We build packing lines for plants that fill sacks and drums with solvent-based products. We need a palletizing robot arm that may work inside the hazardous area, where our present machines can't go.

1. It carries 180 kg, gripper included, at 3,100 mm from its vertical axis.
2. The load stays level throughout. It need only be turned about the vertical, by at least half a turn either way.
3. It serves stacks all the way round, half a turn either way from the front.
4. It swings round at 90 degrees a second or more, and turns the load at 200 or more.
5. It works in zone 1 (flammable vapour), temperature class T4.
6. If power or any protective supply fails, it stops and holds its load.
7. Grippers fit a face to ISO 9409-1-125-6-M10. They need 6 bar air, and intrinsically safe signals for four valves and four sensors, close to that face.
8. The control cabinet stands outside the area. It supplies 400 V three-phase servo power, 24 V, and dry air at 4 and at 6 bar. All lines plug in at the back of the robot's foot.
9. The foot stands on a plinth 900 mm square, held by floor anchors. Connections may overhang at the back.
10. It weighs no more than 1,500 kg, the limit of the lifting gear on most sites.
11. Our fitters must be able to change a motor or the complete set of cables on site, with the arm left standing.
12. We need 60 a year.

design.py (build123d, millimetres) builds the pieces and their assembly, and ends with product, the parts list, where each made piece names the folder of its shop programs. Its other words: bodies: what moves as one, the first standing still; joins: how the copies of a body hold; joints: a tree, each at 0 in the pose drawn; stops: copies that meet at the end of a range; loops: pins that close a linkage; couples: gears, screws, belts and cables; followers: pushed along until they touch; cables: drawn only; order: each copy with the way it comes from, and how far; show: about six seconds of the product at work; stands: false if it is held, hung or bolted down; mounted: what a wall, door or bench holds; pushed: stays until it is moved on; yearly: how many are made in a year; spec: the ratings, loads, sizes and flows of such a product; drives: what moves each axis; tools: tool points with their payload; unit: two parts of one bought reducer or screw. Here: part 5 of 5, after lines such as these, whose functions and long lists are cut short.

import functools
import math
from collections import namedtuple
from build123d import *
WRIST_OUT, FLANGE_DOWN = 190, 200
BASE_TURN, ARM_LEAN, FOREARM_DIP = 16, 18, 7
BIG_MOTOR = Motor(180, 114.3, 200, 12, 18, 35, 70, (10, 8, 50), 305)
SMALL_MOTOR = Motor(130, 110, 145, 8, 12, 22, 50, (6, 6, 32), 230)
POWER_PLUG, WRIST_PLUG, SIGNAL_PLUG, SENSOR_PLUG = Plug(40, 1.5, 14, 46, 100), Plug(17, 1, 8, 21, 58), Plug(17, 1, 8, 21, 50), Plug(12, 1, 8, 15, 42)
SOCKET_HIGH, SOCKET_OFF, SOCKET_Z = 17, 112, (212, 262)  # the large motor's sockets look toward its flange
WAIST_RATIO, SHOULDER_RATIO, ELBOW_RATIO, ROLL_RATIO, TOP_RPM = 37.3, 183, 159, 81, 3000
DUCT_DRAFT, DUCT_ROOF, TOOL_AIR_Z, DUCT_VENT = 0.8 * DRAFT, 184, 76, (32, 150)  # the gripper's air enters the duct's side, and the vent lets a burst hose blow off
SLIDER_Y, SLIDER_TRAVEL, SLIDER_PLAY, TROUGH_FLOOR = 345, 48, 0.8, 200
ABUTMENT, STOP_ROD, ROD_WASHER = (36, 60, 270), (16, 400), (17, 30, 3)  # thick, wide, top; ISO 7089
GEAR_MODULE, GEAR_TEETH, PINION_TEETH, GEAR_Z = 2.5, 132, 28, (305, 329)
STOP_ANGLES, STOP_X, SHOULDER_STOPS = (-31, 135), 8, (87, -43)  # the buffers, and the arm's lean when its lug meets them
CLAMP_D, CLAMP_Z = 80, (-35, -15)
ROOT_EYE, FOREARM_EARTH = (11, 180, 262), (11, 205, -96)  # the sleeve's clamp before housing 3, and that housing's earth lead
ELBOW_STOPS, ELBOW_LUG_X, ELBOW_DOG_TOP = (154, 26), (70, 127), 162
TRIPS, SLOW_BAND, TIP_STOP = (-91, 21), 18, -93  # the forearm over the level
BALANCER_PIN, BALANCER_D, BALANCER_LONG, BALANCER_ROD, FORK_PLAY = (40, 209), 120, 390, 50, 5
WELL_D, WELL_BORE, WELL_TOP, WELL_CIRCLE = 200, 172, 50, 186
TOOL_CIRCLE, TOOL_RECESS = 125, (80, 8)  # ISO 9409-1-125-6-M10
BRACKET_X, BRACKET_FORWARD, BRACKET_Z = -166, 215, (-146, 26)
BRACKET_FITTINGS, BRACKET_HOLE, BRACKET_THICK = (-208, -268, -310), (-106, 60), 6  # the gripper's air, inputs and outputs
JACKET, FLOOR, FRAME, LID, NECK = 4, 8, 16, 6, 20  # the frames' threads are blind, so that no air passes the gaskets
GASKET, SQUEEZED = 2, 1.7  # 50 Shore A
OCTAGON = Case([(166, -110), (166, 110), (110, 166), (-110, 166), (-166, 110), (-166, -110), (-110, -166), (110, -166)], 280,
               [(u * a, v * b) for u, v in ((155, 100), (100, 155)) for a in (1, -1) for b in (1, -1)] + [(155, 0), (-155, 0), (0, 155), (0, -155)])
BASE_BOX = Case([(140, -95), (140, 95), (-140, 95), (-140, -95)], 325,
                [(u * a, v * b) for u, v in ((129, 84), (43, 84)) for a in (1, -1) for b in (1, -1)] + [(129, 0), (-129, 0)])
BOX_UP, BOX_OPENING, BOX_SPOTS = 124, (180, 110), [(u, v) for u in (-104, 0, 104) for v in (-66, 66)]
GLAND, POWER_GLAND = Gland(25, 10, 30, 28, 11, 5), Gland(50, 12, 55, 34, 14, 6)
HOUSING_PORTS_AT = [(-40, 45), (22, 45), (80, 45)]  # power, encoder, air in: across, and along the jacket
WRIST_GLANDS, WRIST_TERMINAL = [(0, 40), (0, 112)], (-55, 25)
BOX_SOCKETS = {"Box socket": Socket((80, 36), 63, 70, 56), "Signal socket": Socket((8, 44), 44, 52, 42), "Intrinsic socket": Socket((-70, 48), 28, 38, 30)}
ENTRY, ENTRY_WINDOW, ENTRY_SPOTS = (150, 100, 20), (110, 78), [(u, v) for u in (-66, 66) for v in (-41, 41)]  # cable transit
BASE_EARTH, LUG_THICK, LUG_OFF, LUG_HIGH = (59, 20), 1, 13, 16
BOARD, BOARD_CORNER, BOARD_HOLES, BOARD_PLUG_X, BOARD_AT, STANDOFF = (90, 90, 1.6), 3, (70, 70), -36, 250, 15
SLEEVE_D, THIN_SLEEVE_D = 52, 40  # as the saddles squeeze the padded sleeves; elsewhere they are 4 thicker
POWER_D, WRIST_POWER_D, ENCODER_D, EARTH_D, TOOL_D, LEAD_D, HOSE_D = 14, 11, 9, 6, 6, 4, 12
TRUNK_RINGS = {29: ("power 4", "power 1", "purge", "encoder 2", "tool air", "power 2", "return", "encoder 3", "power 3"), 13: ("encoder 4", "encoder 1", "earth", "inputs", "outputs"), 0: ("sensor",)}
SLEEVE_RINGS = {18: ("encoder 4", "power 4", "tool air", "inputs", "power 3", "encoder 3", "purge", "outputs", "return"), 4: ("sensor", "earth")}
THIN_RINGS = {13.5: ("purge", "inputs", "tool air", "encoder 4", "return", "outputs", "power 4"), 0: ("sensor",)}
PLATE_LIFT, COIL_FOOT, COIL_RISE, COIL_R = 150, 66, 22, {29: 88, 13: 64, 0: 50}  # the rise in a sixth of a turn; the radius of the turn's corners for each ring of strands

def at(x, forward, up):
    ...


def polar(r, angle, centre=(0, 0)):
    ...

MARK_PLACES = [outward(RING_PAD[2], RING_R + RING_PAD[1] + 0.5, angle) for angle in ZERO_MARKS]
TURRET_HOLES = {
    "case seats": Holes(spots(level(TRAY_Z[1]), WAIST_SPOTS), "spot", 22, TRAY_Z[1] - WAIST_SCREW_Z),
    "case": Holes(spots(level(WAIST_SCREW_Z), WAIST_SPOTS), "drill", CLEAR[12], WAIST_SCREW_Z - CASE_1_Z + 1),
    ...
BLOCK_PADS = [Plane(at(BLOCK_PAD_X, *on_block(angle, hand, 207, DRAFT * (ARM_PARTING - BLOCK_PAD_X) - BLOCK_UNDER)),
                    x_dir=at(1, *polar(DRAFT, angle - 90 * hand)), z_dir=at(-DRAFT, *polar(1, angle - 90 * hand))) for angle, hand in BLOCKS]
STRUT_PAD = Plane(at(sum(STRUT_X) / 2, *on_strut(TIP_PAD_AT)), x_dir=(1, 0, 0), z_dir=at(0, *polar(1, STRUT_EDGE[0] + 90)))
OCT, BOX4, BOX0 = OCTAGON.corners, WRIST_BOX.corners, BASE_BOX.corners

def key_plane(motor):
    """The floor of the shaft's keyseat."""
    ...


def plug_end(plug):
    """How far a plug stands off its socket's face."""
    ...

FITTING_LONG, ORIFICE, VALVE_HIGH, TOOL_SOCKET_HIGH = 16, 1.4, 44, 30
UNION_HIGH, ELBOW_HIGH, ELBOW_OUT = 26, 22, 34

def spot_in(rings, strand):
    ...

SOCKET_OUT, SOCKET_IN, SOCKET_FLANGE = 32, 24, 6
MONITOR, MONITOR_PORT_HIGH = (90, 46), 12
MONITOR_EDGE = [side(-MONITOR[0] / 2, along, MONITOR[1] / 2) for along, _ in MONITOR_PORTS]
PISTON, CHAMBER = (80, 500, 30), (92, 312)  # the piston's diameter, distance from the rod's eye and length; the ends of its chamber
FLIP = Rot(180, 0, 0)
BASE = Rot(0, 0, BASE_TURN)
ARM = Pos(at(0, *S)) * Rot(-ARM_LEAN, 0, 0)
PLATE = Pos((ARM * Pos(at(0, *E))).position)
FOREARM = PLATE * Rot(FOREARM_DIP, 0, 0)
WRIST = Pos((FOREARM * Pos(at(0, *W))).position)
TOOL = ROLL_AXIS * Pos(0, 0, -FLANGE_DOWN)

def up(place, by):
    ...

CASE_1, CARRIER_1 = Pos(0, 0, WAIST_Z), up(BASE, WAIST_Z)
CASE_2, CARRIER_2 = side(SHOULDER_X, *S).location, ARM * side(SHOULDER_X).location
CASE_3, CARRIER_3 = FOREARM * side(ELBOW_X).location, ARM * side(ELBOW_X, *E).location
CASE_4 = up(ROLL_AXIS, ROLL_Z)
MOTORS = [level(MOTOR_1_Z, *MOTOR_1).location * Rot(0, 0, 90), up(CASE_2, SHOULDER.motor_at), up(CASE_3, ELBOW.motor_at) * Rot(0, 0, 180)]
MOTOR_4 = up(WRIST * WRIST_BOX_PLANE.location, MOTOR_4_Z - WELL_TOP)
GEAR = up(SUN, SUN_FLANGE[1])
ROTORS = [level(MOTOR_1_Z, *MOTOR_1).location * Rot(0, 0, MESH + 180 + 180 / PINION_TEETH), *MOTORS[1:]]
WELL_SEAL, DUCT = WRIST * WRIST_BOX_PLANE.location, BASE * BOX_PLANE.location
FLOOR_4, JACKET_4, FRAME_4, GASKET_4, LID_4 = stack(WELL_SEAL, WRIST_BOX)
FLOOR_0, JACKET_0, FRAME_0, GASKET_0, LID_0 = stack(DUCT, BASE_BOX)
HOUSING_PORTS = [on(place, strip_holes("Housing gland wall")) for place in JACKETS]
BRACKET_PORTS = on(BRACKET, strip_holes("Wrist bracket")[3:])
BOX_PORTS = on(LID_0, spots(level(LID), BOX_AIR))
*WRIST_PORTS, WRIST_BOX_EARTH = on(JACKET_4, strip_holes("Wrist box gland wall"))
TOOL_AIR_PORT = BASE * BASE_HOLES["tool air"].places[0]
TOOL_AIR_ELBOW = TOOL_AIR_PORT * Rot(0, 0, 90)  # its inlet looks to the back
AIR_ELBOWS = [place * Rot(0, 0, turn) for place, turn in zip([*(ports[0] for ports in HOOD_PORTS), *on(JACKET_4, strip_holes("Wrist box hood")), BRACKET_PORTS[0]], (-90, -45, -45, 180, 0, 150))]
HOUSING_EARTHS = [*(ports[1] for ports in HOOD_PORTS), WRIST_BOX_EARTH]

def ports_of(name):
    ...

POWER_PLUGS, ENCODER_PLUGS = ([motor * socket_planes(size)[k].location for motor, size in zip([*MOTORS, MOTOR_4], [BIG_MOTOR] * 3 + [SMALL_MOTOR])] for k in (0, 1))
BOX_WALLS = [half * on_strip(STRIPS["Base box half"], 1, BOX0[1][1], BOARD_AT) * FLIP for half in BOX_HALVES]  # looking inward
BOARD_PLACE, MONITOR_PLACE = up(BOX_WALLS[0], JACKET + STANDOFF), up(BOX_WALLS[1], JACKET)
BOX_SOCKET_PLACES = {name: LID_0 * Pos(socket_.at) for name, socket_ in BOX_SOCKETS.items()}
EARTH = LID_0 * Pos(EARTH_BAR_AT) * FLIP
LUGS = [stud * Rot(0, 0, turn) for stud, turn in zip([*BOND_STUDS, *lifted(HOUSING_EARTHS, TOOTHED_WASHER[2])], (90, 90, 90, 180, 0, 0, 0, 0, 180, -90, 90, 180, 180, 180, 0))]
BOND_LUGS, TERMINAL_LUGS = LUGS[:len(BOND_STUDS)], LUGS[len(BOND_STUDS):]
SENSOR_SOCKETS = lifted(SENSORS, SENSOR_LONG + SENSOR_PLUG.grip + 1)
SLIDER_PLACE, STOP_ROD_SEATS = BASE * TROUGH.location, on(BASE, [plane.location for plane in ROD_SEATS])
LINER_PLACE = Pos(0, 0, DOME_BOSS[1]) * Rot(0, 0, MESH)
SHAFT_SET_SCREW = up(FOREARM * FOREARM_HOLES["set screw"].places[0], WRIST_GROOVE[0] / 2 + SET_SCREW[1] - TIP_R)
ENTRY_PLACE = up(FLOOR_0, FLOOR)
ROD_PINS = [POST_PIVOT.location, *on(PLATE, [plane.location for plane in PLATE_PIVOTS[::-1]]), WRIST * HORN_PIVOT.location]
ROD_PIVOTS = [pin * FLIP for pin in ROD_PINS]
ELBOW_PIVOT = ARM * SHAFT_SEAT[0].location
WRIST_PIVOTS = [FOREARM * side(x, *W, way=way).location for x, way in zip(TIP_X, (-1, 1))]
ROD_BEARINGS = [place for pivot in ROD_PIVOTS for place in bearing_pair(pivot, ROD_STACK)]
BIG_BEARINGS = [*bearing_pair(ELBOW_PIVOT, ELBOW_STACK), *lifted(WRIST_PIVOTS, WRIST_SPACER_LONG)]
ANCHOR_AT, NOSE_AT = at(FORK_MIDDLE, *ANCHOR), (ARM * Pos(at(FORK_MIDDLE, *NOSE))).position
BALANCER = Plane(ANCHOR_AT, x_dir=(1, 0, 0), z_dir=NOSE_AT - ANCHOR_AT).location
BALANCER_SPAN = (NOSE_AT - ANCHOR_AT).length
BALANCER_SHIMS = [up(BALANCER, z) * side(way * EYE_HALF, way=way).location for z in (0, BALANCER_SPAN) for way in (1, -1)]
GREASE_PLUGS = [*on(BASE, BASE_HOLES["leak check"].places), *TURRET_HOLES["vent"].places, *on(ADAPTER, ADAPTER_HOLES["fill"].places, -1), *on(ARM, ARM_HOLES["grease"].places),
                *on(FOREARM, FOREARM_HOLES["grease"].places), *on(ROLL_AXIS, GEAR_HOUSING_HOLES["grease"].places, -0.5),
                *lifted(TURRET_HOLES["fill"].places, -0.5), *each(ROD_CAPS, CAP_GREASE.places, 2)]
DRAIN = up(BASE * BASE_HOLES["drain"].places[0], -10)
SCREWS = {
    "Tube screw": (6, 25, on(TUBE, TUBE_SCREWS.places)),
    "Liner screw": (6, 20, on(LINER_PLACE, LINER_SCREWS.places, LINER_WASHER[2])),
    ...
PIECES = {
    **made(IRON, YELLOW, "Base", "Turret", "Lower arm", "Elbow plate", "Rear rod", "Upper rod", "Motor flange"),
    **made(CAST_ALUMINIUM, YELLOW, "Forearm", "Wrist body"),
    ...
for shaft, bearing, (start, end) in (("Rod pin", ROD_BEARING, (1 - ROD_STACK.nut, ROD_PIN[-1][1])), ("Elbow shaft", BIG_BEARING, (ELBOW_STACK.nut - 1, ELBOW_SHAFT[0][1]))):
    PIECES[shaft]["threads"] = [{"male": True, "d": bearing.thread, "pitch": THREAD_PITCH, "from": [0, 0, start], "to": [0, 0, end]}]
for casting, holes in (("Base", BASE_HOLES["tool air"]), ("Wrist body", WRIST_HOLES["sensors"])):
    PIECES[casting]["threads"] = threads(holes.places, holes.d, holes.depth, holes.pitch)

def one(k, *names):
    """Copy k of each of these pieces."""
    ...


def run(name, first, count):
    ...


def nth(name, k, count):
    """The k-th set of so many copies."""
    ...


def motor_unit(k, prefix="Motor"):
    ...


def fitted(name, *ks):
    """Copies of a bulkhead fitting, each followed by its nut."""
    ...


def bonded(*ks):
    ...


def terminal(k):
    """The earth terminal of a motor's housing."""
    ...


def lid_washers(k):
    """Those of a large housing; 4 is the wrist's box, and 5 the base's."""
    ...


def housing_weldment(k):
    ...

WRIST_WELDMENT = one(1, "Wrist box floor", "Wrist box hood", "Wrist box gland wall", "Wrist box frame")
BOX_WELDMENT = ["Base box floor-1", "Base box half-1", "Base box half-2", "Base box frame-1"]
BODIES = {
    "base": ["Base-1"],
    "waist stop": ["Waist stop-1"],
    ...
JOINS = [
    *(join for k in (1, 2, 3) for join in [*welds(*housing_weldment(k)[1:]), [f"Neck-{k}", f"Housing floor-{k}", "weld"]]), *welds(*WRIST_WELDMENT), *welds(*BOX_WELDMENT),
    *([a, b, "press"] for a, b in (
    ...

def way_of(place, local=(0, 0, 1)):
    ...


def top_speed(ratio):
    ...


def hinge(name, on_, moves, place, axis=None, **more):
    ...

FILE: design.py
# The controller also keeps the forearm between plumb and 20 degrees over the level, which leaves the upper rod a lever of 140 at least.
X, ELBOW_ANGLE = [1, 0, 0], 90 - ARM_LEAN - FOREARM_DIP
SHOULDER_RANGE, ELBOW_RANGE = (-40, 85), (30, 151)  # from the upright; between the two arms
JOINTS = [
    hinge("waist", "base", "turret", CASE_1, range=[BASE_TURN - 180, BASE_TURN + 180]),
    hinge("shoulder", "turret", "lower arm", CASE_2, X, range=[angle + ARM_LEAN for angle in SHOULDER_RANGE], after={"elbow": SHOULDER_RANGE[1] - ELBOW_ANGLE}),
    hinge("elbow", "lower arm", "forearm", CASE_3, [-1, 0, 0], range=[angle - ELBOW_ANGLE for angle in ELBOW_RANGE], after={"shoulder": ELBOW_RANGE[0] + ARM_LEAN}),
    hinge("wrist pivot", "forearm", "wrist", WRIST_PIVOTS[1], X),
    hinge("flange", "wrist", "flange", CASE_4, range=[-360, 360]),
    hinge("plate pivot", "lower arm", "plate", BIG_BEARINGS[0], X),
    hinge("rear rod pivot", "turret", "rear rod", ROD_BEARINGS[0], X),
    hinge("upper rod pivot", "plate", "upper rod", ROD_BEARINGS[4], X),
    hinge("balancer pivot", "turret", "balancer", BALANCER, X),
    {"name": "balancer stroke", "type": "slide", "on": "balancer", "moves": "balancer rod", "at": list(up(BALANCER, BALANCER_LONG).position), "axis": way_of(BALANCER),
     "range": [CHAMBER[0] + PISTON[1] - BALANCER_SPAN, CHAMBER[1] + PISTON[1] - PISTON[2] - BALANCER_SPAN]},
    {"name": "waist stop", "type": "slide", "on": "base", "moves": "waist stop", "at": list(SLIDER_PLACE.position), "axis": way_of(BASE, X), "range": [-SLIDER_TRAVEL, SLIDER_TRAVEL]},
    hinge("waist gear", "turret", "waist gear", GEAR), hinge("waist rotor", "turret", "waist rotor", MOTORS[0]), hinge("shoulder rotor", "turret", "shoulder rotor", MOTORS[1]),
    hinge("elbow rotor", "forearm", "elbow rotor", MOTORS[2]), hinge("flange rotor", "wrist", "flange rotor", MOTOR_4),
]


def put(copies, way=None, travel=0):
    """One step; way is a direction."""
    step = {"put": [copies] if isinstance(copies, str) else copies}
    return {**step, "from": way_of(way) if isinstance(way, Location) else list(way), "travel": travel} if way is not None else step


def drive_in(name, k=1, count=None, deep=40):
    """A set of screws, along their own axes."""
    _, long, places = SCREWS[name]
    count = count or len(places)
    return put(nth(name, k, count), places[(k - 1) * count], long + deep)


def group(name, steps, way, travel):
    return [{"group": name, "steps": steps}, put("@" + name, way, travel)]


def fit(name, *ks):
    """Bulkhead fittings, and their nuts from behind."""
    return [put(copy, way, travel) for k in ks for place in [ports_of(name)[k - 1]] for copy, way, travel in zip(fitted(name, k), (place, place * FLIP), (30, 14))]


def led(copy, place, *moves):
    """One step of several moves, which are given along a place's axes."""
    return {"put": [copy], "path": [way_of(place, move) for move in moves]}


def close_gland(name, k, *inside):
    """A split gland, and its nut through the open lid; along a port's x lies the lid."""
    port, (gland, nut) = ports_of(name)[k - 1], fitted(name, k)
    return [led(gland, port, (0, 0, 20), (320, 0, 0)), led(nut, port, *inside, (420, 0, 0))]


def box_steps(pieces, seat):
    return [put(pieces[0]), *(put(piece, seat, 340) for piece in pieces[1:])]


def reducer_group(name, case, *parts):
    face = [put(f"{name} face O-ring-1", case * FLIP, 10)] if f"{name} face O-ring" in PIECES else []
    return {"group": f"{name} reducer", "steps": [put([f"{name} {part}-1" for part in ("case", "carrier", *parts)]), put(f"{name} O-ring-1", case, 200), *face]}


def motor_steps(k, prefix, place, rotor, motor, more, travel=260):
    key = put(f"{prefix} key-{k}", rotor * key_plane(motor).location, 20)
    return group(f"{prefix} {k}", [put([*motor_unit(k, prefix), f"{prefix} rotor-{k}"]), key, *more], place, travel)


def terminal_steps(k):
    earth, (*outside, nut) = HOUSING_EARTHS[k - 1], terminal(k)
    return [*(put(copy, earth, 30) for copy in outside), put(nut, earth * FLIP, 14)]


def lid_steps(k, lid, screws_, *which):
    return [put(lid_washers(k), lid, 10), drive_in(screws_, *which)]


def housing_steps(k):
    """A housing goes on before its motor, whose sockets would not pass the neck."""
    place = MOTORS[k - 1]
    steps = [*box_steps(housing_weldment(k), place), *fit("Air union", k), *fit("Air elbow", k), *terminal_steps(k)]
    return [put(f"Neck gasket-{k}", place, 30), *group(f"housing {k}", steps, place, 60), drive_in("Neck screw", k, 8, OCTAGON.long)]


def drive_steps(k, *gear):
    """A large housing, and the motor with its gear through the open lid."""
    return [*housing_steps(k), *motor_steps(k, "Motor", MOTORS[k - 1], ROTORS[k - 1], BIG_MOTOR, gear, 560), drive_in("Motor screw", k, 4, OCTAGON.long)]


def closing_steps(k):
    """The harness's plugs come in through the glands' holes; the split glands then close round the cables, and the lid goes on."""
    place = MOTORS[k - 1]
    return [led(f"Motor plug-{k}", place, (0, 0, -16), (-50, 0, 0), (0, 0, 260)), led(f"Encoder plug-{k}", place, (0, 0, -10), (35, 0, 0), (0, 0, 140)),
            *close_gland("Power gland", k, (0, 0, -20)), *close_gland("Gland", k, (0, 0, -20)),
            put(f"Housing gasket-{k}", place, 20), put(f"Housing lid-{k}", place, 20), *lid_steps(k, place, "Lid screw", k, 12), *bond(7 + k)]


def bearing_step(name, k, place):
    return put(one(k, f"{name} bearing cone", f"{name} bearing cup"), place, 90)


def pivot_steps(k):
    pivot = ROD_PIVOTS[k - 1]
    return [put(f"Rod pin-{k}", ROD_PINS[k - 1], 150), drive_in("Pin screw", k, 6), put(f"Rod bearing cone-{2 * k}", pivot, 90), put(f"Rod locknut-{k}", pivot, 30), put(f"Rod cap-{k}", pivot, 30),
            drive_in("Rod cap screw", k, 6), *plugs(10 + k)]


def rod_steps(name, eyes, way, travel):
    """A rod gets all its cups, the inner cones and the seals on the bench, where an anvil backs each eye, and is then pinned at both ends."""
    bench = [step for k in eyes for step in (put(f"Rod bearing cup-{2 * k}", ROD_PIVOTS[k - 1], 90), bearing_step("Rod", 2 * k - 1, ROD_PINS[k - 1]), put(f"Rod seal-{k}", ROD_PINS[k - 1], 20))]
    return [*group(name.lower(), [put(f"{name}-1"), *bench], way, travel), *(step for k in eyes for step in pivot_steps(k))]


def plugs(*numbers):
    return [put(f"Grease plug-{k}", GREASE_PLUGS[k - 1], 20) for k in numbers]


def bond(*ks):
    return [put(copy, LUGS[k - 1], 30) for k in ks for copy in bonded(k)]


UP, DOWN, LEFT = (0, 0, 1), (0, 0, -1), (-1, 0, 0)
WRIST_STEPS = [
    put("Gear housing-1"), *plugs(8, 9), reducer_group("Roll", CASE_4), put("@Roll reducer", DOWN, 120), drive_in("Roll case screw"), put("Roll seal-1", UP, 130),
    put("Tool flange-1", DOWN, 30), drive_in("Tool flange screw"),
    *group("wrist body", [put("Wrist body-1"), put(["Dowel-4", "Diamond pin-1"], DOWN, 40)], UP, 150), drive_in("Gear housing screw"),
    *motor_steps(1, "Wrist motor", MOTOR_4, MOTOR_4, SMALL_MOTOR, [put("Roll input gear-1", DOWN, 60), drive_in("Roll gear screw")]), drive_in("Wrist motor screw"), put("Well gasket-1", UP, 300),
    *group("wrist box", [*box_steps(WRIST_WELDMENT, JACKET_4), *fit("Air elbow", 4, 5), *terminal_steps(4)], UP, 300), drive_in("Wrist floor screw"),
    *group("bracket", [put("Wrist bracket-1"), put("Bracket grommet-1", LEFT, 12), put("Bracket clamp-1", LEFT, 20), *fit("Air elbow", 6), *fit("Tool socket", 1, 2)], LEFT, 60), drive_in("Bracket screw"),
    put("Tip pad-1", WRIST * STRUT_PAD.location, 20),
]
ORDER = [
    put("Base-1"), put("Dowel-1", UP, 100), *plugs(1), put("Drain plug-1", DRAIN, 30), *bond(4), put("Tube gasket-1", UP, 120), put("Cable tube-1", UP, 120), drive_in("Tube screw"),
    put("Air elbow-7", TOOL_AIR_ELBOW, 30), put("Waist stop-1", UP, 80), put(run("Crash damper", 1, 2), UP, 60), put("Stop rod-1", STOP_ROD_SEATS[0], STOP_ROD[1]),
    *(put(f"Stop {part}-{k}", seat, 30) for k, seat in enumerate(STOP_ROD_SEATS, 1) for part in ("washer", "nut")),
    reducer_group("Waist", CASE_1, "sun"), put("@Waist reducer", UP, 260), drive_in("Waist carrier screw"), put("Centre gear-1", UP, 100), drive_in("Gear screw"),
    put(one(1, "Gear bearing inner", "Gear bearing outer"), UP, 60), *group("turret", [put("Turret-1"), put("Tube seal-1", DOWN, 150)], UP, 170), drive_in("Waist case screw"),
    put("Tube liner-1", UP, 260), put(run("Liner washer", 1, 3), UP, 40), drive_in("Liner screw"), *plugs(2, 10), *bond(5, 6),
    *(step for k, place in enumerate(TURRET_HOLES["stops"].places, 1) for step in (drive_in("Shoulder stop screw", k, 1), put(f"Stop sleeve-{k}", place, 40))),
    *(put(f"Zero mark-{k}", place, 10) for k, place in enumerate(MARK_PLACES, 1)), put("Pinion seal-1", UP, 110),
    *drive_steps(1, put("Pinion-1", DOWN, 70), put("Pinion washer-1", DOWN, 140), drive_in("Pinion screw"), put(one(1, "Pinion bearing inner", "Pinion bearing outer"), DOWN, 140)),
    reducer_group("Shoulder", CASE_2), put("@Shoulder reducer", LEFT, 200), drive_in("Holding screw"),
    *group("lower arm", [put("Lower arm-1"), put(run("Dowel", 2, 2), LEFT, 80), *plugs(4, 5), *bond(7), *(put(f"Stop pad-{k}", ARM * plane.location, 20) for k, plane in enumerate(BLOCK_PADS, 1))], X, 80),
    drive_in("Shoulder carrier screw"), put("Motor flange-1", LEFT, 70), drive_in("Shoulder case screw"), *plugs(3), put("Input seal-1", LEFT, 40),
    *drive_steps(2, put("Shoulder input gear-1", X, 80), drive_in("Input gear screw", 1, 1)),
    *group("balancer", [put(one(1, "Balancer cylinder", "Balancer rod")), *(put(f"Balancer shim-{k}", place, 10) for k, place in enumerate(BALANCER_SHIMS, 1))], BALANCER * FLIP, 900),  # it is pinned empty and charged in place
    *(step for k in (1, 2) for step in (put(f"Balancer pin-{k}", X, 220), drive_in("Balancer screw", k, 6))),
    *group("forearm", [put("Forearm-1"), reducer_group("Elbow", CASE_3), put("@Elbow reducer", X, 130), drive_in("Elbow case screw"), put("Input seal-2", LEFT, 40),
                       *plugs(6, 7), put("Tip flag-1", LEFT, 20), drive_in("Flag screw"), put("Side pad-1", X, 20), put("Cable eye-3", LEFT, 20), drive_in("Eye screw", 3, 2)], LEFT, 120),
    put("Elbow shaft-1", X, 100), drive_in("Elbow carrier screw"), *drive_steps(3, put("Elbow input gear-1", X, 80), drive_in("Input gear screw", 2, 1)),
    # Both cups are pressed into the elbow plate on the bench, where an anvil backs its hub.
    *group("elbow plate", [put("Elbow plate-1"), put("Big bearing cup-2", X, 90), bearing_step("Big", 1, ELBOW_PIVOT * FLIP), put("Elbow seal-1", LEFT, 20)], X, 110),
    put("Big bearing cone-2", X, 90), put("Elbow locknut-1", X, 30), put("Big cap-1", X, 30), drive_in("Big cap screw", 1, 6),
    *group("wrist", WRIST_STEPS, (0, -1, 0), 200), put("Wrist shaft-1", X, 300),
    # Both bearings are pressed before either cap goes on, so that an anvil backs the shaft's far end.
    *(step for k, pivot in enumerate(WRIST_PIVOTS, 1) for step in (put(f"Wrist spacer-{k}", pivot, 90), put(f"Wrist seal-{k}", pivot, 80), bearing_step("Big", k + 2, pivot))),
    *(step for k, pivot in enumerate(WRIST_PIVOTS, 1) for step in (put(f"Wrist shim-{k}", pivot, 30), put(f"Big cap-{k + 1}", pivot, 30), drive_in("Big cap screw", k + 1, 6))),
    put("Set screw-1", SHAFT_SET_SCREW, 40), put(run("Limit sensor", 1, 2), LEFT, 80), put(run("Sensor nut", 1, 2), LEFT, 25),
    *rod_steps("Rear rod", (1, 2), (0, 1, 0), 300), *rod_steps("Upper rod", (3, 4), UP, 200),
    put("Duct gasket-1", DUCT, 30), *group("base box", box_steps(BOX_WELDMENT, DUCT), DUCT, 60), drive_in("Duct screw"),
    # The finished harness is drawn in from the base box, plugs first.
    put("Cable entry-1", DUCT, 360), drive_in("Entry screw", deep=BASE_BOX.long), put("Harness clamp-1", UP, 50),
    *(step for k in (1, 2) for step in (put(f"Cable eye-{k}", X, 20), drive_in("Eye screw", k, 2), put(f"Eye grommet-{k}", X, 12), put(f"Arm saddle-{k}", X, 70), drive_in("Saddle screw", k, 2))),
    put("Root grommet-1", X, 12), put("Root clamp-1", X, 20),
    *(step for k in (1, 2, 3) for step in (put(f"Forearm saddle-{k}", LEFT, 60), drive_in("Saddle screw", k + 2, 2))),
    *(step for k in (1, 2, 3) for step in closing_steps(k)),
    put(["Wrist motor plug-1", "Encoder plug-4", *run("Sensor plug", 1, 2)], LEFT, 10), *(step for k in (4, 5) for step in close_gland("Gland", k, (0, 0, -8), (0, 40, 0), (0, 0, -20))),
    put("Wrist box gasket-1", UP, 10), put("Wrist box lid-1", UP, 10), *lid_steps(4, LID_4, "Wrist lid screw"), *bond(11),
    {"group": "board", "steps": [put("Battery board-1"), put(run("Standoff", 1, 4), BOARD_PLACE * FLIP, 20), drive_in("Board screw")]},
    *(step for k, copy in enumerate(("@board", "Purge monitor-1")) for step in (
        {"put": [copy], "path": [way_of(BOX_WALLS[k], (0, 0, 30)), way_of(DUCT, (0, 0, 160))]}, put(nth("Sealing washer", k + 1, 4), BOX_WALLS[k] * FLIP, 10), drive_in("Box wall screw", k + 1, 4))),
    put("Base box gasket-1", DUCT, 20),
    *group("connector plate", [put("Connector plate-1"), *fit("Air union", 4), *fit("Air restrictor", 1), *fit("Relief valve", 1), put("Earth bar-1", EARTH, 20), drive_in("Earth screw"),
                               put(run("Toothed washer", len(BOND_LUGS) + 1, 2), DUCT, 20), put(run("Earth nut", 1, 2), DUCT, 20), *bond(1, 2, 3),
                               put(one(1, *BOX_SOCKETS), EARTH, 45), drive_in("Socket screw")], DUCT, PLATE_LIFT), *lid_steps(5, LID_0, "Connector plate screw"),
]


# ================================================================ cables and hoses
def points(body, frame, *places):
    """Corners of a cable's way, as (x, forward, up) on a link."""
    return [(body, (frame * Pos(at(*place))).position) for place in places]


def along(body, place, *zs):
    return [(body, up(place, z).position) for z in zs]


def beside(way, offset):
    """The way of one strand of a bundle; offset is from the bundle's middle at its start."""
    strand = []
    for before, (body, here), after in zip(way[:1] + way, way, way[1:] + way[-1:]):
        heading = ((here - before[1]) if before[1] != here else after[1] - here).normalized()
        mitre = (heading + ((after[1] - here).normalized() if after[1] != here else heading)).normalized()
        strand.append((body, here + offset - heading * (offset.dot(mitre) / heading.dot(mitre))))
        offset -= mitre * (2 * offset.dot(mitre))
    return strand


def cable(d, finish, way):
    """A cable that rounds the corners of its way as widely as they allow, and hangs free from one link to the next."""
    spans = [b - a for (_, a), (_, b) in zip(way, way[1:])]
    ways = [span.normalized() for span in spans]
    turns = [0, *(math.tan(math.radians(a.get_angle(b)) / 2) for a, b in zip(ways, ways[1:])), 0]
    through = []
    for k, (body, corner) in enumerate(way):
        if turns[k] < 0.01:
            ends = [(corner, ways[max(k - 1, 0)])]
        else:
            cut = turns[k] * min(spans[j].length / (turns[j] + turns[j + 1]) for j in (k - 1, k))
            ends = [(corner + ways[j] * (sign * cut), ways[j]) for j, sign in ((k - 1, -1), (k, 1)) if way[k + sign][0] == body]
        through += [[body, list(point), list(heading)] for point, heading in ends if not through or math.dist(through[-1][1], point) > 3]
    return {"d": d, "finish": finish, "through": through}


# The waist twists the trunk between transit and clamp, 250 degrees a metre, and the bend under the deck gives it length; the cables are rated for 360.
TRUNK = [*along("base", ENTRY_PLACE, COIL_FOOT, ENTRY[2] + 2, -4), *points("base", BASE, (0, -372, BOX_UP), (0, -285, 66), (0, 0, 66), (0, 0, 150)),
         *along("turret", LINER_PLACE, CLAMP_Z[0] - 5, CLAMP_Z[1] + 2)]
SLEEVE = [*points("turret", Location(), (95, -40, 437), (300, -42, 437), (455, 52, 437), (465, 250, 450), (450, 445, 470)),
          *points("lower arm", ARM, (440, 95, 90), (382, 30, 300), (382, 30, 365), (382, 30, 450), (395, 15, 900), (395, 15, 990), (395, 15, 1080), (590, 30, 1075), (800, 45, 1120)),
          *points("plate", PLATE, (770, 100, 75), (561, 125, 185), (440, 185, 285), (290, 200, 335), (200, 205, 325)),
          *points("forearm", FOREARM, *((ROOT_EYE[0] + x, *ROOT_EYE[1:]) for x in (85, 28, -16)))]
# Past the last saddle the thin sleeve loops out beside the wrist's pivot, with 90 to spare when the forearm hangs plumb.
THIN_SLEEVE = [*points("forearm", FOREARM, (ROOT_EYE[0] - 50, *ROOT_EYE[1:]), (-100, *ROOT_EYE[1:]), (-46, 290, 50), (-46, 490, 47), (-46, 880, 35), (-46, 1130, 14), (-46, 1190, 14), (-46, 1270, 14), (-250, 1320, 15)),
               *points("wrist", WRIST, (-300, 15, -45), (-116, 100, -118), (-116, BRACKET_FORWARD, BRACKET_HOLE[0]), (BRACKET_X + 4, BRACKET_FORWARD, BRACKET_HOLE[0]),
                       (BRACKET_X - 25, BRACKET_FORWARD, BRACKET_HOLE[0]), (-262, BRACKET_FORWARD, BRACKET_HOLE[0]), (-318, 225, -75), (-340, 225, -30))]


def in_trunk(strand):
    u, v = spot_in(TRUNK_RINGS, strand)
    return beside(TRUNK, (BASE * Pos(u, 0, v)).position)


def in_sleeve(strand):
    return beside(SLEEVE, Vector(0, *spot_in(SLEEVE_RINGS, strand)))


def in_thin_sleeve(strand):
    return beside(THIN_SLEEVE, Vector(0, *spot_in(THIN_RINGS, strand)))


def over(way, up_):
    body, point = way[-1]
    return [*way, (body, Vector(point.X, point.Y, up_))]


def to_elbow(strand):
    way = in_sleeve(strand)
    return [*over(in_trunk(strand), way[0][1].Z), *way]


def to_wrist(strand):
    return [*to_elbow(strand), *in_thin_sleeve(strand)]


def to_elbow_motor(way, port):
    """Past the root's clamp it loops out over housing 3."""
    return [*way, *points("forearm", FOREARM, (-150 + 20 * port, ROOT_EYE[1] - 12 * port, ROOT_EYE[2] + 14)), *into_housing(2, port, 165)]


def from_socket(name, k, count=5, out=85):
    return along("base", BOX_SOCKET_PLACES[name] * Pos(*polar(BOX_SOCKETS[name].shell / 4.5, 360 * k / count)), -SOCKET_IN, -out)


def in_box(*places):
    return [("base", (ENTRY_PLACE * Pos(place)).position) for place in places]


def coil(strand, sixths):
    """A strand's service loop, from the plate's side down to the transit."""
    r, names = next(row for row in TRUNK_RINGS.items() if strand in row[1])
    start = 250 - 360 * names.index(strand) / len(names)
    return in_box(*((*polar(COIL_R[r], start + 60 * k), COIL_FOOT + COIL_RISE * (k + 1)) for k in range(sixths)[::-1]))


def into_housing(k, port, out):
    """Through a gland to the motor's plug, or into a hose's union."""
    body, place = ("turret", "turret", "forearm")[k], HOUSING_PORTS[k][port]
    if port > 1:
        return along(body, place, out, UNION_HIGH, 0)
    gland, plug, socket_ = ((POWER_GLAND, POWER_PLUG, POWER_PLUGS[k]), (GLAND, SIGNAL_PLUG, ENCODER_PLUGS[k]))[port]
    return [*along(body, place, out, gland.high, -gland.long, SOCKET_OFF - OCT[0][0]), *along(body, socket_, plug_end(plug))]


def to_waist_motor(strand, port):
    return [*over(in_trunk(strand), 425), *points("turret", Location(), (85, -95 - 0.8 * HOUSING_PORTS_AT[port][0], 500)), *into_housing(0, port, 92)]


def to_shoulder_motor(strand, port):
    return [*over(in_trunk(strand), 442), *points("turret", Location(), (-150 - 0.3 * HOUSING_PORTS_AT[port][0], 90, 442)), *into_housing(1, port, 90)]


def to_wrist_motor(strand, port, x):
    """It leaves the sleeve past the bracket's ring, and rises behind the shelf."""
    height = WELL_TOP + SQUEEZED + FLOOR + WRIST_GLANDS[port][1]
    plug, socket_ = ((WRIST_PLUG, POWER_PLUGS[3]), (SIGNAL_PLUG, ENCODER_PLUGS[3]))[port]
    return [*to_wrist(strand)[:-3], *points("wrist", WRIST, (x, 205, -104), (x, 140, -40), (x, 135, 40), (x, WRIST_OUT, height)), *along("wrist", WRIST_PORTS[port], GLAND.high), *along("wrist", socket_, plug_end(plug))]


def to_shelf(strand, k):
    """The way to the fitting next to the bracket's leg swings out and back."""
    way, under = (to_wrist(strand)[:-3], BRACKET_HOLE[0] - BRACKET_Z[1]) if k else (to_wrist(strand)[:-2], -58)
    return [*way, *along("wrist", BRACKET_PORTS[k], under, -FITTING_LONG - 4, 0)]


def to_sensor(k):
    return along("wrist", SENSOR_SOCKETS[k], 70, plug_end(SENSOR_PLUG))


def from_elbow(body, k, *out):
    return along(body, ELBOW_OUTLETS[k], ELBOW_OUT - 16, ELBOW_OUT, *out)


def from_lug(body, k, out):
    return along(body, LUGS[k - 1] * Pos(LUG_OFF, 0), LUG_HIGH - 10, LUG_HIGH, out)


def bonding(body, k, *between_):
    """The lead from a housing's terminal to its casting."""
    return cable(EARTH_D, GREEN_YELLOW, [*from_lug(body, len(BOND_LUGS) + k, 42), *between_, *from_lug(body, 7 + k, 42)[::-1]])


def from_monitor(k, out):
    return along("base", MONITOR_PLACE * MONITOR_EDGE[k].location, 0, MONITOR_PORT_HIGH, out)


ORANGE, GREEN, BLUE, HOSE, SILVER, GREEN_YELLOW = "orange rubber", "green rubber", "blue rubber", "black rubber", "#c8c9cf plastic", "#b5c22a rubber"
SENSOR_FORK = (-258, 42, -48)
SENSOR_LEAD = [*to_wrist("sensor")[:-7], *points("wrist", WRIST, SENSOR_FORK)]
BOARD_PLUG = BOARD_PLACE * Pos(BOARD_PLUG_X, 0, BOARD[2])
ELBOW_OUTLETS = [elbow * Pos(0, 0, ELBOW_HIGH) * Rot(90, 0, 0) for elbow in AIR_ELBOWS]
PURGE_HOSE = in_trunk("purge")[1][1]  # its open end, at the far end of the base box
AIR_MOUTHS = [(BOX_PORTS[0].position, PURGE_HOSE), *((up(ports[2], UNION_HIGH - 2).position, up(outlet, ELBOW_OUT - 2).position) for ports, outlet in zip(HOUSING_PORTS, ELBOW_OUTLETS)),
              [up(outlet, ELBOW_OUT - 2).position for outlet in ELBOW_OUTLETS[3:5]]]
# Supply, all from the cabinet, where its breakers and fuses are, through the three sockets of the connector plate:
#   3 x 400 V drive outputs, 18 A rated to motors 1 to 3 (4 x 4 mm2) and 6 A to motor 4 (4 x 1.5 mm2): power socket, orange cables.
#   The peaks, 48 A and 18 A, pass contacts of 70 A and 20 A.
#   24 V 1.5 A to each brake from the safety board's brake outputs: a pair in the same orange cables.
#   5 V 0.2 A and serial data between each encoder and its drive, and the winding sensors: signal socket, green cables (black to the wrist).
#   The cabinet switches all these on only after the purge, and off when the pressure fails.
#   3.6 V 4 mA at most, intrinsically safe, from the battery board to each encoder: spliced into their cables behind the signal socket.
#   Intrinsically safe, from the cabinet's barriers through the blue socket: 24 V 40 mA to the purge monitor, 8.2 V 3 mA to each of the forearm's two limit sensors,
#   and 24 V 40 mA each to the gripper's four valves and four sensors, which end in the two sockets of the wrist bracket.
#   Monitor and limit sensors lie in both channels of the stop circuit, with the stop buttons of cabinet and pendant, which open the drives' contactors and drop the brakes.
#   The sensors share a lead of four cores, which forks at the wrist; while one of them is off, the safety board holds shoulder and elbow to the low speed.
#   Earth, 10 mm2: power socket to the bar, from there to base and turret, and on to the lower arm; a core in each motor cable earths forearm and wrist,
#   and conductive grease in their bearings drains elbow plate and rods. A lead joins each motor's housing to the casting under it.
# Purge air, in 12 mm hose: restrictor, base box, housings 1 to 4 in turn, purge monitor, outlet union. From 4 bar the restrictor passes 85 L/min at 200 mbar,
# five times the 95 L of the rooms in 6 minutes; the monitor, last in the line, then shuts its valve and the cabinet holds 25 mbar. The relief valve opens at 250 mbar.
# The monitor reads against the open outlet behind its valve, not against the box.
# The gripper's air, 6 bar in 12 mm hose, runs from an elbow in the side of the base's vented duct to the elbow on the wrist bracket, and through no purged room.
CABLES = [
    cable(SLEEVE_D, SILVER, SLEEVE),
    cable(THIN_SLEEVE_D, SILVER, THIN_SLEEVE),
    cable(POWER_D, ORANGE, [*from_socket("Box socket", 0), *coil("power 1", 7), *to_waist_motor("power 1", 0)]),
    cable(POWER_D, ORANGE, [*from_socket("Box socket", 1), *coil("power 2", 6), *to_shoulder_motor("power 2", 0)]),
    cable(POWER_D, ORANGE, [*from_socket("Box socket", 2), *coil("power 3", 6), *to_elbow_motor(to_elbow("power 3"), 0)]),
    cable(WRIST_POWER_D, ORANGE, [*from_socket("Box socket", 3), *coil("power 4", 6), *to_wrist_motor("power 4", 0, -250)]),
    cable(ENCODER_D, GREEN, [*from_socket("Signal socket", 0), *coil("encoder 1", 6), *to_waist_motor("encoder 1", 1)]),
    cable(ENCODER_D, GREEN, [*from_socket("Signal socket", 1), *coil("encoder 2", 6), *to_shoulder_motor("encoder 2", 1)]),
    cable(ENCODER_D, GREEN, [*from_socket("Signal socket", 2), *coil("encoder 3", 6), *to_elbow_motor(to_elbow("encoder 3"), 1)]),
    cable(ENCODER_D, HOSE, [*from_socket("Signal socket", 3), *coil("encoder 4", 6), *to_wrist_motor("encoder 4", 1, -270)]),
    cable(HOSE_D, HOSE, to_waist_motor("purge", 2)[1:]),
    cable(HOSE_D, HOSE, [*from_elbow("turret", 0, 250, 320), *points("turret", Location(), (-230, 150, 440)), *into_housing(1, 2, 95)]),
    cable(HOSE_D, HOSE, [*from_elbow("turret", 1, 165), *points("turret", Location(), (-200, 102, 760), (-150, 102, 470), (-40, 62, 430)), *to_elbow_motor(in_sleeve("purge"), 2)]),
    cable(HOSE_D, HOSE, [*from_elbow("forearm", 2, 110), *points("forearm", FOREARM, (-110, 250, -215)), *in_thin_sleeve("purge")[2:],
                         *points("wrist", WRIST, (-372, 240, 45), (-310, 275, 180), (-190, 300, 205)), *from_elbow("wrist", 3, 110)[::-1]]),
    cable(HOSE_D, HOSE, [*from_monitor(0, 115), *to_wrist("return"), *points("wrist", WRIST, (-372, 205, 50), (-315, 170, 200), (-225, 100, 235)), *from_elbow("wrist", 4, 90)[::-1]]),
    cable(HOSE_D, HOSE, [*from_monitor(1, 150), *in_box((-108, -72, 55), (-108, -72, 215)), *along("base", BOX_PORTS[1], -50, 0)]),
    cable(HOSE_D, HOSE, [*along("base", TOOL_AIR_PORT, 0, -FITTING_LONG, -105), *points("base", BASE, (-40, -240, TOOL_AIR_Z)), *to_shelf("tool air", 0)[5:]]),
    cable(EARTH_D, GREEN_YELLOW, [*from_socket("Box socket", 4), *from_lug("base", 1, 73)[::-1]]),
    cable(EARTH_D, GREEN_YELLOW, [*from_lug("base", 2, 85), *in_box((60, -70, 235), (115, -72, 195), (115, -72, 60), (115, 72, 60), (112, 72, 175), (95, 25, 175), (100, 20, 50)), *from_lug("base", 4, 166)[::-1]]),
    cable(EARTH_D, GREEN_YELLOW, [*from_lug("base", 3, 70), *coil("earth", 6), *over(in_trunk("earth"), 416), *from_lug("turret", 5, 46)[::-1]]),
    cable(EARTH_D, GREEN_YELLOW, [*from_lug("turret", 6, 44), *points("turret", Location(), (10, 78, 416), (62, -40, 437)), *in_sleeve("earth")[:9],
                                  *points("lower arm", ARM, (393, -15, 500)), *from_lug("lower arm", 7, 37)[::-1]]),
    bonding("turret", 1), bonding("turret", 2), bonding("forearm", 3, *points("forearm", FOREARM, (-45, 215, -195))), bonding("wrist", 4),
    cable(LEAD_D, HOSE, [*from_socket("Signal socket", 4), *in_box((85, 78, 240), (124, 78, 200), (124, 78, 85), (124, 30, 85), (100, 0, 165)), *along("base", BOARD_PLUG, 30, 0)]),

    cable(LEAD_D, BLUE, [*from_socket("Intrinsic socket", 0, 4, 70), *in_box((-118, 72, 235), (-118, 72, 75)), *from_monitor(2, 130)[::-1]]),
    cable(LEAD_D, BLUE, [*from_socket("Intrinsic socket", 1, 4), *coil("sensor", 7), *SENSOR_LEAD, *to_sensor(0)]),
    cable(LEAD_D, BLUE, [*points("wrist", WRIST, SENSOR_FORK), *to_sensor(1)]),
    cable(TOOL_D, BLUE, [*from_socket("Intrinsic socket", 2, 4), *coil("inputs", 6), *to_shelf("inputs", 1)]),
    cable(TOOL_D, BLUE, [*from_socket("Intrinsic socket", 3, 4), *coil("outputs", 6), *to_shelf("outputs", 2)]),
]

product = {
    "name": "Four-axis explosion-proof palletizing robot",
    "yearly": 60,
    "pieces": PIECES,
    "bodies": BODIES,
    "joins": JOINS,
    "joints": JOINTS,
    "stops": [{"joint": "balancer stroke", "at": end, "between": ["Balancer rod-1", "Balancer cylinder-1"]} for end in JOINTS[9]["range"]]
    + [{"joint": "waist stop", "at": end, "between": ["Waist stop-1", f"Crash damper-{k}"]} for k, end in enumerate(JOINTS[10]["range"], 1)]
    + [{"joint": "shoulder", "at": end + ARM_LEAN, "between": ["Lower arm-1", f"Stop sleeve-{k}"]} for k, end in enumerate(SHOULDER_STOPS, 1)]
    + [{"joint": "elbow", "at": end - ELBOW_ANGLE, "between": ["Forearm-1", f"Stop pad-{k}"]} for k, end in enumerate(ELBOW_STOPS, 1)]
    + [{"joint": "wrist pivot", "at": TIP_STOP + FOREARM_DIP, "between": ["Tip pad-1", "Forearm-1"]}],
    "followers": [{"joint": "waist stop", "between": ["Waist stop-1", "Turret-1"], "pushed": True}],
    "loops": [{"between": ["rear rod", "plate"], "at": list(ROD_BEARINGS[2].position), "axis": X}, {"between": ["upper rod", "wrist"], "at": list(ROD_BEARINGS[6].position), "axis": X},
              {"between": ["balancer rod", "lower arm"], "at": list(NOSE_AT), "axis": X}],
    "couples": [{"follows": "waist gear", "drive": "waist", "ratio": -WAIST_RATIO, "between": ["Waist sun-1", "Waist carrier-1"], "unit": True},
                {"follows": "waist rotor", "drive": "waist gear", "ratio": -GEAR_TEETH / PINION_TEETH, "between": ["Pinion-1", "Centre gear-1"]},
                {"follows": "shoulder rotor", "drive": "shoulder", "ratio": -SHOULDER_RATIO, "between": ["Shoulder input gear-1", "Shoulder carrier-1"], "unit": True},
                {"follows": "elbow rotor", "drive": "elbow", "ratio": -ELBOW_RATIO, "between": ["Elbow input gear-1", "Elbow carrier-1"], "unit": True},
                {"follows": "flange rotor", "drive": "flange", "ratio": ROLL_RATIO, "between": ["Roll input gear-1", "Roll carrier-1"], "unit": True}],
    # Motor torque times ratio at 85 per cent, or the reducer's own rating where that is less.
    # Stretched out with 180 kg the shoulder bears 10.1 kN m, of which the gas spring takes 5; the drive holds 5.4 at most of its rated 7.
    "drives": [{"joint": "waist", "by": one(1, "Motor stator", "Motor rotor"), "rated": 4900, "peak": 12000, "speed": top_speed(WAIST_RATIO * GEAR_TEETH / PINION_TEETH), "brake": True},
               {"joint": "shoulder", "by": one(2, "Motor stator", "Motor rotor"), "rated": 7000, "peak": 17500, "speed": top_speed(SHOULDER_RATIO), "brake": True},
               {"joint": "elbow", "by": one(3, "Motor stator", "Motor rotor"), "rated": 4900, "peak": 12000, "speed": top_speed(ELBOW_RATIO), "brake": True},
               {"joint": "flange", "by": one(1, "Wrist motor stator", "Wrist motor rotor"), "rated": 660, "peak": 1900, "speed": top_speed(ROLL_RATIO), "brake": True}],
    "tools": [{"on": "Tool flange-1", "at": list(TOOL.position), "payload_kg": 180}],
    "cables": CABLES,
    "order": ORDER,
    "show": [{"move": {"waist": -55, "shoulder": 48, "elbow": 8}, "seconds": 1.4}, {"move": {"shoulder": 22, "elbow": 16}, "seconds": 0.8},
             {"move": {"waist": 70, "flange": 180, "shoulder": 40, "elbow": 45}, "seconds": 1.5}, {"move": {"shoulder": 68, "elbow": 38}, "seconds": 1},
             {"move": {"waist": 0, "shoulder": 0, "elbow": 0, "flange": 0}, "seconds": 1.5}],
    "stands": False,
    "mounted": ["Base-1"],
    "spec": {"grams": 1290000, "volts": 400, "mates": [["Tool flange-1", f"PCD {TOOL_CIRCLE}"]], "loads": [{"on": "Tool flange-1", "newtons": 1800, "way": [0, 0, -1], "at": list(TOOL.position)}],
             "flows": [{"of": "air", "bar": 0.25, "in": list(a), "out": list(b), "bore": 9} for a, b in AIR_MOUTHS]},
}
